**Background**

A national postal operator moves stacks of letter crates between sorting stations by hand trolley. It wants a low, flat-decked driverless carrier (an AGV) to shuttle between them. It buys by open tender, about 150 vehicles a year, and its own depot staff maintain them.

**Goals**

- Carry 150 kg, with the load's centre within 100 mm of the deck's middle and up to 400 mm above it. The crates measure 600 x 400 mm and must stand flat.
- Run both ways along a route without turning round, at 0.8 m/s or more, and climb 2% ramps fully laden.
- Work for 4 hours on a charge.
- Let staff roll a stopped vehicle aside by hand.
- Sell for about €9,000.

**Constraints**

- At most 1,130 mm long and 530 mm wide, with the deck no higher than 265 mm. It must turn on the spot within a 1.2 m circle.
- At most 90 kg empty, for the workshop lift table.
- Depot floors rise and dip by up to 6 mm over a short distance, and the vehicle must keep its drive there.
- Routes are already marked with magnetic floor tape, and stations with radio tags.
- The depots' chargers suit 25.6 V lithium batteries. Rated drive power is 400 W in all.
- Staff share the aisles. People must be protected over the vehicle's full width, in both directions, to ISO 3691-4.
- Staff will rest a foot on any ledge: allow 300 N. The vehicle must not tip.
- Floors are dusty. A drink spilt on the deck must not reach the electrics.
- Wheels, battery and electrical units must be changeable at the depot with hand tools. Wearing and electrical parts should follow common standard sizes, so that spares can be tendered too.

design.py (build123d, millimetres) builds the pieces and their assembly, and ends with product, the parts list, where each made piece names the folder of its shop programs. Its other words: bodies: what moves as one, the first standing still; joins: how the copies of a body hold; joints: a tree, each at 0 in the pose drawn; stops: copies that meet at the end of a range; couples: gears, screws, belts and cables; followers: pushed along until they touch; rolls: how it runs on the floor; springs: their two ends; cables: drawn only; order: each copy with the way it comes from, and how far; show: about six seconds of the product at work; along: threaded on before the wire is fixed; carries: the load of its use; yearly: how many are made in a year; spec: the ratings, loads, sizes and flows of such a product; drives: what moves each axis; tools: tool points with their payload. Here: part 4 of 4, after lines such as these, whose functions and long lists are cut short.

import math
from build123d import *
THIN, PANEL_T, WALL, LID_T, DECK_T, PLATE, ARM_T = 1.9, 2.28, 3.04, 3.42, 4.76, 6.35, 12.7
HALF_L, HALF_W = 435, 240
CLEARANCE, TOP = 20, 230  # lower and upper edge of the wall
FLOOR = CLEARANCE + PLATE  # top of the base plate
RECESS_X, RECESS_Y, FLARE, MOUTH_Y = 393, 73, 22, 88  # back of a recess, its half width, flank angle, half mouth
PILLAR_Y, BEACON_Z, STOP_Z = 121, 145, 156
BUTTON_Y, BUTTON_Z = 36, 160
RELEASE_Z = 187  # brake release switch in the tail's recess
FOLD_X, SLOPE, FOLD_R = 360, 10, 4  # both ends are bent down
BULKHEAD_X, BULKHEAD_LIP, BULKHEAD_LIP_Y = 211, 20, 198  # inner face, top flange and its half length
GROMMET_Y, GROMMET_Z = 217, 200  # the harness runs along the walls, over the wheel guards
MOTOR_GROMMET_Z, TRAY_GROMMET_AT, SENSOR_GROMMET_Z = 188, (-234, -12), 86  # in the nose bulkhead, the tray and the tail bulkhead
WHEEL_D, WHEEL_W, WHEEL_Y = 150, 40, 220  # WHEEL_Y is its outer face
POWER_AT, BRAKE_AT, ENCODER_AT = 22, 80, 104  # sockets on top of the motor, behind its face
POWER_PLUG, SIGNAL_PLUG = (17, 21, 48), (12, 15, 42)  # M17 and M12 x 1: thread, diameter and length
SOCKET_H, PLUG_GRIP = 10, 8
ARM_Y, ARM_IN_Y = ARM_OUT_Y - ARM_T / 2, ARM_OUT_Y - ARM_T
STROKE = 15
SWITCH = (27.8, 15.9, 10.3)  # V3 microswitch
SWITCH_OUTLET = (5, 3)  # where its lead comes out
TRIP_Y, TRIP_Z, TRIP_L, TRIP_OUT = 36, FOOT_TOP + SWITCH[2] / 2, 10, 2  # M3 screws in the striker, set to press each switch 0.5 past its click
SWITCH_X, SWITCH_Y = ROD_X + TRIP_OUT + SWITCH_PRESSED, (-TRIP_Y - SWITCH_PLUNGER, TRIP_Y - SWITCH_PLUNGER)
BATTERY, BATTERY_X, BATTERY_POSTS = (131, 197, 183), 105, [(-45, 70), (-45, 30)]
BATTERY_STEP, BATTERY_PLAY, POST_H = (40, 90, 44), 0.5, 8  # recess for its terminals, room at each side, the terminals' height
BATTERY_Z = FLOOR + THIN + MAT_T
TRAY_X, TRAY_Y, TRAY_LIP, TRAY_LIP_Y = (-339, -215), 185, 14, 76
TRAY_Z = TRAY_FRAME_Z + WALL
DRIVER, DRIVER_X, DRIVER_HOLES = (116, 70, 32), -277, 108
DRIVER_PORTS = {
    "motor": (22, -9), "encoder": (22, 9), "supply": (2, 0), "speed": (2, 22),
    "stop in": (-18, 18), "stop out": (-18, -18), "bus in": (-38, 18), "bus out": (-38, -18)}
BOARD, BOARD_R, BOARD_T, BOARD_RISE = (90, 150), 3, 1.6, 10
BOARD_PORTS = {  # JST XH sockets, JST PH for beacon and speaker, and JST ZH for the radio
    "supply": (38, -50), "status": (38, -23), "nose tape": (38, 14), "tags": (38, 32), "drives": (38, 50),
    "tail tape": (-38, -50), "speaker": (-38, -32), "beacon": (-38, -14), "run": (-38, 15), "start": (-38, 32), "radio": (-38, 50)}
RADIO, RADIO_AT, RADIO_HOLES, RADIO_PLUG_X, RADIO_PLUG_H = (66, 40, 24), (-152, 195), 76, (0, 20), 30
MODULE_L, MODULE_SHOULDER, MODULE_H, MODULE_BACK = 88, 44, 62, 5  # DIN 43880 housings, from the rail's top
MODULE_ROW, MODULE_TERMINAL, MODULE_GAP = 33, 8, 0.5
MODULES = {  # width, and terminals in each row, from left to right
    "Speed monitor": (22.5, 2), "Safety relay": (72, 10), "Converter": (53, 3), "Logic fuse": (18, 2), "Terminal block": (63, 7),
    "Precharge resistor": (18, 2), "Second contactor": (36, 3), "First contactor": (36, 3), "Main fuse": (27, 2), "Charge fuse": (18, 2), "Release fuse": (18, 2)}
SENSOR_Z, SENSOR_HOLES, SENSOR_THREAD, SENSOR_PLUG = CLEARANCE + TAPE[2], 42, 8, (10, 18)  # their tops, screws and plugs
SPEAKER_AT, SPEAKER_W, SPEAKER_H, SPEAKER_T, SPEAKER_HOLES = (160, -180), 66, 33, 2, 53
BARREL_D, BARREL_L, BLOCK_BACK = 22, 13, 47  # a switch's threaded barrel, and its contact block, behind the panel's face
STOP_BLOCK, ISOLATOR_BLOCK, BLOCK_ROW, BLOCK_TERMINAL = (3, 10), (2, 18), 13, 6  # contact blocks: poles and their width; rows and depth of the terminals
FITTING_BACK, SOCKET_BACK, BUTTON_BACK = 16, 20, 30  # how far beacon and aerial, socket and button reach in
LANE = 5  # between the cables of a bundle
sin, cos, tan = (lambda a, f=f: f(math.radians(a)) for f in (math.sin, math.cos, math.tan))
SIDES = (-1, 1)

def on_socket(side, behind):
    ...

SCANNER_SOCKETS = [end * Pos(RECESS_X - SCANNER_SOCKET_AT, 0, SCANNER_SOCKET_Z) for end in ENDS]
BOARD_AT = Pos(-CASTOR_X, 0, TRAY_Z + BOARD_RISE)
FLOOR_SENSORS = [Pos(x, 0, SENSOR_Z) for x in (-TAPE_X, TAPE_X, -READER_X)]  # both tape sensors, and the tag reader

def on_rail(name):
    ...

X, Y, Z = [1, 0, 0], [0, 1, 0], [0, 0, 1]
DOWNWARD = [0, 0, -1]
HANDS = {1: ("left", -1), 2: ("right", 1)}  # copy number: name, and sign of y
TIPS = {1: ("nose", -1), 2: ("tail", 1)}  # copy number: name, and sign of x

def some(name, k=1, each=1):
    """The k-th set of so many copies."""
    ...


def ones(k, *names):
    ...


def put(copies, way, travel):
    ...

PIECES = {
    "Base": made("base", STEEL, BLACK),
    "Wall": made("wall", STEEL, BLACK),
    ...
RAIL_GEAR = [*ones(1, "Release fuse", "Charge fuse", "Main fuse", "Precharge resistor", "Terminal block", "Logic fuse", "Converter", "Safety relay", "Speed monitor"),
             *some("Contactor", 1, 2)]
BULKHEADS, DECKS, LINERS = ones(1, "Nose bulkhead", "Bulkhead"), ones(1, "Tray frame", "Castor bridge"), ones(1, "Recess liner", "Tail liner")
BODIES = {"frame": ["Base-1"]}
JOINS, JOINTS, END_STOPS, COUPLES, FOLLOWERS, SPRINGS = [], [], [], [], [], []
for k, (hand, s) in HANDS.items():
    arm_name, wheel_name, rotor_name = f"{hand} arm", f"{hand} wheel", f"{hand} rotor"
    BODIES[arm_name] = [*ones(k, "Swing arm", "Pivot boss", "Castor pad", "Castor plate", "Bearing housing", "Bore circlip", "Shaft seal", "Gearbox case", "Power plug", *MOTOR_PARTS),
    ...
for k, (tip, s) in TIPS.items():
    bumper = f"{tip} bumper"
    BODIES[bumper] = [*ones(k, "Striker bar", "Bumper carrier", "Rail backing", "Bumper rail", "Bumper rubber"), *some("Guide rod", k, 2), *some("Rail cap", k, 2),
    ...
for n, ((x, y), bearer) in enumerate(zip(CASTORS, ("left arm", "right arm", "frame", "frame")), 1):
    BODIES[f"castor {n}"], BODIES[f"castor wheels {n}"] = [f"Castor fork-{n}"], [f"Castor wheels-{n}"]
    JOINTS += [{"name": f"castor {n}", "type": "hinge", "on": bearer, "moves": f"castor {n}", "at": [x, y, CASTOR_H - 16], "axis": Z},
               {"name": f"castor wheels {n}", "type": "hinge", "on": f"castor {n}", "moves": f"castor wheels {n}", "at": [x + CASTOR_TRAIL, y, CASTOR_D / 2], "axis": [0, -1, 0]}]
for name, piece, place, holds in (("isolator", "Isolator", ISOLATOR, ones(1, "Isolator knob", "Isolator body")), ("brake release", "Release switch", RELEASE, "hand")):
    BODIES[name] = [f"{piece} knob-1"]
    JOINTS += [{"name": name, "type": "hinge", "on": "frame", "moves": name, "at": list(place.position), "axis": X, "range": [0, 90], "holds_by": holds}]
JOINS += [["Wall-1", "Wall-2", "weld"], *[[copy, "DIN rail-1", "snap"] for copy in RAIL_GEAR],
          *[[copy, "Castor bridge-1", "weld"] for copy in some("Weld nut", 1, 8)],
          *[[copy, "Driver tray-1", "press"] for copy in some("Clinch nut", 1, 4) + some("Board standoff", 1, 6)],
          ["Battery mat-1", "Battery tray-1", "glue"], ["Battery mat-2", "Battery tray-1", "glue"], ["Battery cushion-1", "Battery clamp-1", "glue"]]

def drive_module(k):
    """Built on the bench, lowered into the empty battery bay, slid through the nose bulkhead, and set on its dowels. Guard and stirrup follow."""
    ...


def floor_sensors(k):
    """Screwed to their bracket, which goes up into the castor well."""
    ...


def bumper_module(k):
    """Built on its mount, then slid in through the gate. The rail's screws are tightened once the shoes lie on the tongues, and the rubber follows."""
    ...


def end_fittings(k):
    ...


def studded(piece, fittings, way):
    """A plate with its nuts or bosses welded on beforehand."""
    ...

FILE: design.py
ORDER = [
    studded("Castor bridge-1", some("Weld nut", 1, 8), Z),
    *[studded(f"Side rim-{k}", some("Lid boss", k, 3), Z) for k in HANDS],
    *[studded(f"End rim-{k}", some("Lid boss", k + 2, 3), [s * sin(SLOPE), 0, cos(SLOPE)]) for k, (_, s) in TIPS.items()],
    {"put": ["Base-1"]}, put(BULKHEADS, Z, 40), put("Tray frame-1", [-1, 0, 0], 60), put("@castor bridge-1", X, 60),
    *[put(f"Wall-{k}", [0, s, 0], 260) for k, (_, s) in HANDS.items()],
    put(LINERS, Z, 170), *[put(rim, Z, 50) for rim in some("@side rim", 1, 2) + some("@end rim", 1, 2)],
    *[put(some("Grommet", k, 2), [-s, 0, 0], 20) for k, (_, s) in TIPS.items()],
    put(some("Motor grommet", 1, 2), X, 20), put("Sensor grommet-1", [-1, 0, 0], 20), *floor_sensors(1), *floor_sensors(2),
    put(some("Dowel", 1, 4), Z, 30), *drive_module(1), *drive_module(2),
    *[put(ones(n, "Castor plate", "Castor fork", "Castor wheels"), DOWNWARD, 110) for n in range(1, 5)], put(some("Castor screw", 1, 16), DOWNWARD, 110),
    put(["Speaker-1", "Radio-1", "Battery tray-1"], Z, 220),
    put([*some("Speaker screw", 1, 4), *some("Radio screw", 1, 2), *some("Battery tray screw", 1, 2), *some("Battery mat", 1, 2)], Z, 220),
    *bumper_module(1), *bumper_module(2), *end_fittings(1), *end_fittings(2),
    {"group": "controls", "steps": [
        {"put": ["Driver tray-1"]}, put(some("Clinch nut", 1, 4) + some("Board standoff", 1, 6), DOWNWARD, 30), put("Tray grommet-1", Z, 20),
        put([*some("Servo driver", 1, 2), "Controller board-1"], Z, 30), put(some("Driver screw", 1, 4) + some("Board screw", 1, 6), Z, 40)]},
    {"put": ["@controls"], "path": [[0, 0, 5], [-19, 0, 0], [0, 0, 120]]}, put(some("Tray screw", 1, 4), Z, 110),
    put("DIN rail-1", Z, 140), put(some("DIN rail screw", 1, 2), Z, 140), put(RAIL_GEAR, Z, 130),
    # The harness is laid in here, while every socket is open from above
    put(some("Power plug", 1, 2) + some("Signal plug", 1, 4), Z, 130),
    *[{"put": [f"Signal plug-{4 + k}"], "path": [[0, 0, 14], [-s * 29, 0, 0], [0, 0, 120]]} for k, (_, s) in TIPS.items()],
    *[{"put": some("Harness clip", k, 2), "path": [[0, -s * 30, 0], [0, 0, 50]]} for k, (_, s) in HANDS.items()], put(some("Clip screw", 1, 4), Z, 50),
    put("Battery-1", Z, 210),
    {"group": "strap", "steps": [{"put": ["Battery clamp-1"]}, put("Battery cushion-1", DOWNWARD, 200)]}, put("@strap", Z, 210), put(some("Clamp screw", 1, 2), Z, 210),
    put(some("Side gasket", 1, 2), Z, 30), *[put(f"End gasket-{k}", [s * sin(SLOPE), 0, cos(SLOPE)], 30) for k, (_, s) in TIPS.items()],
    {"group": "deck", "steps": [{"put": ["Lid-1"]}, put(some("Lid rib", 1, 2), DOWNWARD, 30), put(some("Deck strip", 1, 2), Z, 20)]},
    put("@deck", Z, 60), put(some("Lid screw", 1, 6), Z, 30),
    *[put(some("Lid screw", k + 2, 3), [s * sin(SLOPE), 0, cos(SLOPE)], 30) for k, (_, s) in TIPS.items()]]


# ---------------------------------------------------------------- harness

def cable(d, colour, *corners, moving=None):
    """A cable along straight runs, bent at 3.5 diameters. Its first two corners ride on the moving body, if it has one."""
    points = [Vector(p) for p in corners]
    ways = [(b - a).normalized() for a, b in zip(points, points[1:])]
    through = [(0, points[0], ways[0])]
    for k, (corner, into, out) in enumerate(zip(points[1:], ways, ways[1:]), 1):
        half = into.get_angle(out) / 2
        back, rise = 3.5 * d * tan(half), 3.5 * d * (1 / cos(half) - 1)
        through += [(k, corner - into * back, into), (k, corner + (out - into).normalized() * rise, (into + out).normalized()), (k, corner + out * back, out)]
    through += [(len(ways), points[-1], ways[-1])]
    return {"d": d, "finish": f"{colour} plastic",
            "through": [[moving if moving and k < 2 else "frame", [round(v, 2) for v in p], [round(v, 3) for v in way]] for k, p, way in through]}


def riser(foot, z):
    """From a terminal that faces up to the level z."""
    return [foot, (foot[0], foot[1], z)]


def sinker(foot, z):
    return riser(foot, z)[::-1]


def jumper(d, colour, start, end, z):
    return cable(d, colour, *riser(start, z), *sinker(end, z))


def terminal(name, row, k=0):
    """On the rail gear: row -1 is toward the bulkhead, and k counts toward +y."""
    width, count = MODULES[name]
    return tuple(on_rail(name).position + (row * MODULE_ROW, (k - (count - 1) / 2) * width / count, MODULE_SHOULDER - MODULE_TERMINAL))


def relay(row, k):
    return terminal("Safety relay", row, k)


def block(row, k):
    """Ways 0 to 2 are 0 V, 3 and 4 feed the drivers, and 5 and 6 the brakes."""
    return terminal("Terminal block", row, k)


def port(name):
    return tuple(BOARD_AT.position + (*BOARD_PORTS[name], BOARD_T))


def socket(side, name, aside=0):
    x, y = DRIVER_PORTS[name]
    return DRIVER_X + x, side * ARM_Y + y + aside, TRAY_Z + PANEL_T + DRIVER[2]


def lane(way, x):
    """One of the twelve ways through the grommets and clips of a side: its side, its column outward from 0 to 3, and its row from -1 to 1."""
    side, column, row = way
    return x, side * (GROMMET_Y + (column - 1.5) * LANE), GROMMET_Z + row * LANE


def fan_out(way, s):
    """Where a way leaves its bundle in an end bay. The outer columns turn later, so that the leads pass each other."""
    return lane(way, s * (BEYOND + 7 * way[1]))


def trunk(d, colour, foot, z, way, *onward):
    """From the rail gear along a wall into the nose bay."""
    return cable(d, colour, *riser(foot, z), fan_out(way, 1), fan_out(way, -1), *onward)


def branch(d, colour, start, way, x, s, *onward, moving=None):
    """From the middle bay into a bundle at x, and along it to the nose or the tail."""
    return cable(d, colour, *start, lane(way, x), fan_out(way, s), *onward, moving=moving)


def into_panel(s, back, y, z, drop_x, top):
    """Down behind an end wall, and into the back of a switch or socket. Sizes are as at the tail."""
    return [(s * drop_x, s * y, top), (s * drop_x, s * y, z), (s * back, s * y, z)]


def into_block(s, y, z, block, pole, row, drop_x, top, aside=0):
    """Into a terminal of the contact block at y, z. Its poles count toward +y at the tail."""
    poles, pitch = block
    return into_panel(s, BLOCK_X, y + (pole - (poles - 1) / 2) * pitch + aside, z + row * BLOCK_ROW, drop_x, top)


def into_stop(s, *terminal_and_way):
    return into_block(s, -PILLAR_Y, STOP_Z, STOP_BLOCK, *terminal_and_way)


def into_isolator(*terminal_and_way):
    """Pole 1 comes from the battery, and pole 0 goes on."""
    return into_block(1, PILLAR_Y, BEACON_Z, ISOLATOR_BLOCK, *terminal_and_way)


def into_release(name, turn_x):
    y, above = RELEASE_TERMINALS[name]
    return [(turn_x, y, RELEASE_Z + above), (RECESS_X - BUTTON_BACK, y, RELEASE_Z + above)]


def into_switch(s, n, y, top):
    """Down behind a recess, over the striker, and into a bumper switch."""
    outlet = SWITCH_Y[n] + SWITCH[0] / 2 + SWITCH_OUTLET[1]
    corners = [(DROP_X, y, top), (DROP_X, y, OVER_STRIKER), (SWITCH_X, outlet + 11, OVER_STRIKER), (SWITCH_X, outlet + 11, TRIP_Z), (SWITCH_X, outlet, TRIP_Z)]
    return [(s * x, s * y, z) for x, y, z in corners]


def plug_top(side, at, plug):
    return tuple(on_socket(side, at).position + (0, 0, plug[2] - PLUG_GRIP))


def motor_cables(hand, s):
    """Each rises from its plug and runs through the nose bulkhead to its driver; its two bends take up the arm's swing."""
    return [cable(d, colour, *riser(plug_top(s, at, plug), MOTOR_GROMMET_Z + dz), (24 - BULKHEAD_X, socket(s, name)[1], MOTOR_GROMMET_Z + dz),
                  *sinker(socket(s, name), MOTOR_GROMMET_Z + dz), moving=f"{hand} arm")
            for d, colour, at, plug, name, dz in ((7, "orange", POWER_AT, POWER_PLUG, "motor", 5), (5, "green", ENCODER_AT, SIGNAL_PLUG, "encoder", -7))]


def up_through_tray(foot, aside, z, top, name):
    x, y = TRAY_GROMMET_AT
    return cable(4, "purple", *riser(foot, z), *riser((x, y + aside, TRAY_Z - TRAY_LIP), top), *sinker(port(name), top))


BEYOND, DROP_X, OVER_STRIKER = BULKHEAD_X + 23, 371, 71  # where cables fan out in an end bay, drop behind a recess, and cross a striker
BLOCK_X, SOCKET_X = HALF_L - BLOCK_BACK + BLOCK_TERMINAL, RECESS_X - SOCKET_BACK
RELEASE_TERMINALS = {"common": (0, -3), "at rest": (-6, -3), "turned": (0, 5), "signal": (-6, 3)}
PLUS, MINUS = [(BATTERY_X + x, y, BATTERY_Z + BATTERY[2] - BATTERY_STEP[2] + POST_H) for x, y in BATTERY_POSTS]
NOSE_TAPE, TAIL_TAPE, TAG_PLUG = [tuple(place.position + (0, 0, SENSOR_PLUG[1])) for place in FLOOR_SENSORS]
NOSE_SCANNER, TAIL_SCANNER = [tuple(place.position + (0, 0, SIGNAL_PLUG[2] - PLUG_GRIP)) for place in SCANNER_SOCKETS]
RADIO_AERIAL, RADIO_DATA = [(RADIO_AT[0] + x, RADIO_AT[1], FLOOR + RADIO_PLUG_H) for x in RADIO_PLUG_X]
BEHIND_BATTERY = (BULKHEAD_X - 20, 0, SENSOR_GROMMET_Z)

# Supply rails
#   25.6 V main, 30 A at most: battery (with its own protection board) > 40 A main fuse > isolator, in 6 mm2.
#   25.6 V drives: isolator > contactor 1 > contactor 2 > terminal block > each driver, in 4 mm2. A driver draws 10 A rated and is limited to 13 A;
#     it gives its motor 11 A rated and 22 A peak. Contactor 2 closes 0.5 s late, when the resistor across it has charged the drivers with 2.6 A.
#   24 V logic, 2.5 A: isolator > 4 A logic fuse > converter > controller board and safety relay, which feeds speed monitor, scanners and brakes.
#     The board makes 5 V (1 A) and 3.3 V (0.3 A) from it.
#   29.2 V charge, 10 A: socket > 15 A charge fuse > battery.
#   Brake release, 0.7 A: isolator > 2 A release fuse > third contact of each stop button > key switch > both brakes. The key changes the brakes over
#     from the relay's output to this feed, so the two never meet. It springs back, and either stop button or the isolator sets the brakes again.
# Drivers and inputs (cables that are neither red nor black have several cores; each ends on one terminal only
#   Each motor's phases: its servo driver, by the orange cable. Each encoder and its Hall sensors: that driver, by the green one, and from
#     the driver's encoder output the speed monitor, which compares the two as its channels.
#   Both drivers: the board's CAN port, chained from right to left. Ordinary braking returns its energy to the battery.
#   Tape sensors and tag reader: the board's CAN ports. Start button: an opto input. Beacon and speaker: a MOSFET each. Radio: its serial port.
#   The board's "run" socket gives the relay a heartbeat and the way that it means to drive: noseward, tailward, both for a turn on the spot, or neither.
#     Its "status" socket learns from the relay: safe, slow, halt, nose bumper pressed, tail bumper pressed.
# Safety relay, by the yellow cables
#   Inputs: two contacts of each stop button, and both switches of each bumper, as two pulsed channels; three zones of each scanner; the reset button;
#     the contactors' mirror contacts; the charging socket's pilot; the key switch's second contact; each driver's ready contact; the board's three
#     outputs; and each wheel's speed and direction, from the speed monitor.
#   Outputs: the drivers' two-channel torque-off and their speed limit; both 24 V brakes, by the blue cables; both contactor coils; the board's status.
#   The brakes are free only while both drivers hold torque, the heartbeat runs and the board asks for a way. So the vehicle parks on them at a station.
#   A stop button, a bumper, a charging plug, the key, a tripped driver, a lost heartbeat, more than 1 m/s, or travel against the way that was asked for
#     cuts torque and brake current within 60 ms, and then opens the contactors.
#   The leading scanner counts and the trailing one is muted; in a turn on the spot both count. Its zones are 0.6 m wide, and reach beyond the bumper:
#     2 m sets the creep speed of 0.12 m/s; in 0.8 m more than 0.13 m/s is a safety stop, which takes 0.43 m from full speed; 0.1 m stops at any speed.
#   Nothing overrides a pressed bumper: there is no torque until it is clear, if need be by rolling the vehicle off with the key. The reset button
#     acts when it is let go and starts nothing; the start button or the radio does, after 3 s of beacon and tone.
CABLES = [
    # Power
    branch(5, "red", riser(PLUS, 198), (1, 0, 0), 98, 1, *sinker(terminal("Main fuse", -1, 1), 179)),
    branch(5, "black", riser(MINUS, 224), (1, 0, -1), 82, 1, (230, 51, 179), *sinker(block(-1, 2), 179)),
    cable(5, "red", *riser(terminal("Main fuse", 1, 0), 194), *into_isolator(1, 1, 365, 194)),
    cable(5, "red", *riser(terminal("First contactor", 1, 1), 194), *into_isolator(0, 1, 361, 194)),
    jumper(5, "red", terminal("First contactor", -1, 1), terminal("Second contactor", -1, 1), 183),
    jumper(5, "red", terminal("Second contactor", 1, 1), block(-1, 4), 193),
    jumper(2.5, "red", terminal("Second contactor", -1, 0), terminal("Precharge resistor", -1, 0), 171),
    jumper(2.5, "red", terminal("Precharge resistor", 1, 1), block(-1, 3), 192),
    trunk(4.2, "black", block(-1, 0), 193, (-1, 1, 1), *sinker(socket(-1, "supply", -4), 184)),
    trunk(4.2, "red", block(1, 3), 222, (-1, 2, 0), *sinker(socket(-1, "supply", 4), 204)),
    trunk(4.2, "black", block(1, 0), 185, (1, 1, -1), *sinker(socket(1, "supply", -4), 183)),
    trunk(4.2, "red", block(1, 4), 199, (1, 2, -1), *sinker(socket(1, "supply", 4), 175)),
    # Charging
    cable(3, "red", *riser(terminal("Charge fuse", 1, 0), 218), *into_panel(1, SOCKET_X, BUTTON_Y + 4, BUTTON_Z, 344, 218)),
    cable(3, "black", *riser(block(1, 1), 190), *into_panel(1, SOCKET_X, BUTTON_Y - 4, BUTTON_Z, 357, 190)),
    jumper(3, "red", terminal("Charge fuse", -1, 0), terminal("Main fuse", -1, 0), 192),
    # Logic supply
    cable(2.5, "red", *riser(terminal("Logic fuse", 1, 0), 169), *into_isolator(0, -1, 352, 169, -1.5)),
    jumper(2.5, "red", terminal("Logic fuse", -1, 1), terminal("Converter", -1, 2), 173),
    jumper(2.5, "black", block(1, 2), terminal("Converter", 1, 2), 201),
    jumper(4, "grey", terminal("Converter", 1, 0), relay(-1, 5), 195),
    trunk(4.5, "grey", terminal("Converter", -1, 1), 190, (-1, 0, -1), *sinker(port("supply"), 153)),
    # Brakes: from the key switch's common, which lies on the relay's output at rest
    branch(4, "blue", riser(plug_top(-1, BRAKE_AT, SIGNAL_PLUG), 168), (-1, 0, 0), -72, 1, *sinker(block(-1, 5), 195), moving="left arm"),
    branch(4, "blue", riser(plug_top(1, BRAKE_AT, SIGNAL_PLUG), 161), (1, 1, 0), -80, 1, *sinker(block(-1, 6), 197), moving="right arm"),
    cable(3, "blue", *riser(block(1, 6), 182), *into_release("common", 345)),
    cable(3, "blue", *riser(relay(1, 3), 200), *into_release("at rest", 353)),
    cable(3, "yellow", *riser(relay(-1, 9), 190), *into_release("signal", 353)),
    # Their release: from the isolator's output through its fuse and the third contact of each stop button to the key switch
    cable(2, "red", *riser(terminal("Release fuse", 1, 0), 168), *into_isolator(0, -1, 343, 168, 1.5)),
    trunk(2, "red", terminal("Release fuse", -1, 0), 183, (1, 3, -1), *into_stop(-1, 2, 1, 377, 200)),
    cable(2, "red", *into_stop(-1, 2, -1, 356, 206)[::-1], *[fan_out((-1, 2, 1), s) for s in SIDES], *into_stop(1, 2, -1, 363, 190)),
    cable(2, "red", *into_stop(1, 2, 1, 372, 215)[::-1], *into_release("turned", 337)),
    # Stop circuit
    jumper(4, "yellow", relay(1, 6), terminal("First contactor", -1, 2), 199),
    jumper(4, "yellow", relay(-1, 4), terminal("Second contactor", 1, 0), 212),
    trunk(4.5, "yellow", relay(1, 9), 203, (1, 3, 0), *sinker(socket(1, "stop in"), 181)),
    jumper(4.5, "yellow", socket(1, "stop out"), socket(-1, "stop in"), 186),
    trunk(4, "yellow", relay(-1, 0), 177, (-1, 3, 0), *sinker(socket(-1, "stop out"), 186)),  # both drivers' ready contacts
    cable(3.5, "yellow", *riser(relay(1, 1), 209), *into_panel(1, RECESS_X - BUTTON_BACK, -BUTTON_Y, BUTTON_Z, 339, 209)),
    cable(3, "yellow", *riser(relay(1, 5), 213), *into_panel(1, SOCKET_X, BUTTON_Y, BUTTON_Z - 6, 351, 213)),
    cable(4, "yellow", *riser(relay(1, 0), 210), *into_stop(1, 0, 1, 349, 210)),
    trunk(4, "yellow", relay(-1, 2), 219, (-1, 0, 1), *into_stop(-1, 0, 1, 374, 215)),
    cable(3, "yellow", *riser(relay(1, 7), 179), *into_switch(1, 0, -79, 179)),
    cable(3, "yellow", *riser(relay(1, 2), 172), *into_switch(1, 1, -61, 172)),
    trunk(3, "yellow", relay(-1, 6), 222, (1, 2, 1), *into_switch(-1, 0, -55, 158)),
    trunk(3, "yellow", relay(-1, 7), 211, (1, 2, 0), *into_switch(-1, 1, 61, 171)),
    cable(4.5, "yellow", *riser(relay(1, 8), 178), (372, -53, 178), *sinker(TAIL_SCANNER, 178)),
    trunk(4.5, "yellow", relay(1, 4), 181, (-1, 3, 1), *sinker(NOSE_SCANNER, 173)),
    trunk(4, "grey", relay(-1, 1), 181, (-1, 1, 0), *sinker(port("status"), 207)),
    trunk(4, "grey", relay(-1, 8), 199, (1, 1, 1), *sinker(port("run"), 152)),
    # Speed and direction of each wheel
    trunk(4.5, "green", terminal("Speed monitor", -1, 1), 173, (-1, 1, -1), *sinker(socket(-1, "speed"), 178)),
    trunk(4.5, "green", terminal("Speed monitor", 1, 1), 209, (1, 3, 1), *sinker(socket(1, "speed"), 203)),
    jumper(4, "yellow", terminal("Speed monitor", 1, 0), relay(-1, 3), 185),
    # Drives
    *motor_cables(*HANDS[1]), *motor_cables(*HANDS[2]),
    jumper(4.5, "purple", port("drives"), socket(1, "bus in"), 202),
    jumper(4.5, "purple", socket(1, "bus out"), socket(-1, "bus in"), 177),
    # Sensors and signals
    up_through_tray(NOSE_TAPE, -2.5, 74, 157, "nose tape"),
    up_through_tray(TAG_PLUG, 2.5, 75, 155, "tags"),
    branch(4, "purple", riser(TAIL_TAPE, SENSOR_GROMMET_Z) + riser(BEHIND_BATTERY, 153), (1, 0, 1), 179, -1, *sinker(port("tail tape"), 189)),
    branch(3.5, "grey", riser((*SPEAKER_AT, FLOOR + SPEAKER_H), 127), (-1, 3, -1), 107, -1, *sinker(port("speaker"), 150)),
    cable(3.5, "grey", *riser(port("start"), BUTTON_Z), (-349, BUTTON_Y, BUTTON_Z), (BUTTON_BACK - RECESS_X, BUTTON_Y, BUTTON_Z)),
    cable(3.5, "grey", *riser(port("beacon"), 187), *into_panel(-1, HALF_L - FITTING_BACK, PILLAR_Y, BEACON_Z, 382, 187)),
    branch(4, "grey", riser(RADIO_DATA, 172), (1, 0, 0), -184, -1, *sinker(port("radio"), 189)),
    branch(3, "black", riser(RADIO_AERIAL, 162), (1, 0, -1), -193, -1, *into_panel(-1, RECESS_X - FITTING_BACK, BUTTON_Y, BUTTON_Z, 345, 192)),
]

product = {
    "name": "Low-profile shuttle AGV",
    "yearly": 150,
    "pieces": PIECES,
    "bodies": BODIES,
    "joins": JOINS,
    "joints": JOINTS,
    "stops": END_STOPS,
    "couples": COUPLES,
    "followers": FOLLOWERS,
    "springs": SPRINGS,
    "rolls": {"along": [-1, 0, 0], "wheels": [*[[f"{hand} wheel", f"Tread-{k}"] for k, (hand, _) in HANDS.items()],
                                              *[[f"castor wheels {n}", f"Castor wheels-{n}"] for n in range(1, 5)]]},
    # 0.64 N m x 25 x 0.85 at the wheel, and twice that for a moment; 3000 rpm / 25 gives 0.94 m/s
    "drives": [{"joint": f"{hand} wheel", "by": ones(k, "Motor stator", "Motor rotor"), "rated": 13.6, "peak": 27, "speed": 720, "brake": True} for k, (hand, _) in HANDS.items()],
    # The payload's centre lies within 100 mm of the deck's middle, and at most 400 mm above it
    "tools": [{"on": "Lid-1", "at": [0, 0, TOP + LID_T], "payload_kg": 150}],
    "carries": [{"on": ["Lid-1"], "newtons": 1500}],
    "cables": CABLES,
    "order": ORDER,
    "show": [
        {"light": True, "seconds": 0.3},
        {"move": {"roll": 700}, "seconds": 1.8},
        {"move": {"nose bumper": STROKE}, "seconds": 0.4},
        {"move": {"nose bumper": 0, **{f"castor {n}": 180 for n in range(1, 5)}}, "seconds": 0.8},
        {"move": {"roll": 0}, "seconds": 1.8},
        {"move": {"tail bumper": STROKE}, "seconds": 0.4},
        {"move": {"tail bumper": 0, **{f"castor {n}": 0 for n in range(1, 5)}}, "seconds": 0.6}],
    "spec": {"size": [1024, 480, 238], "grams": 71000, "volts": 25.6, "watts": 400, "run_hours": 4,
             # Half the laden vehicle on one wheel at its stop, and a knock that bottoms a bumper
             "loads": [{"on": "Tread-1", "newtons": 1130, "way": Z, "at": [0, WHEEL_W / 2 - WHEEL_Y, 0]}, {"joint": "nose bumper", "newtons": 1000}]},
}
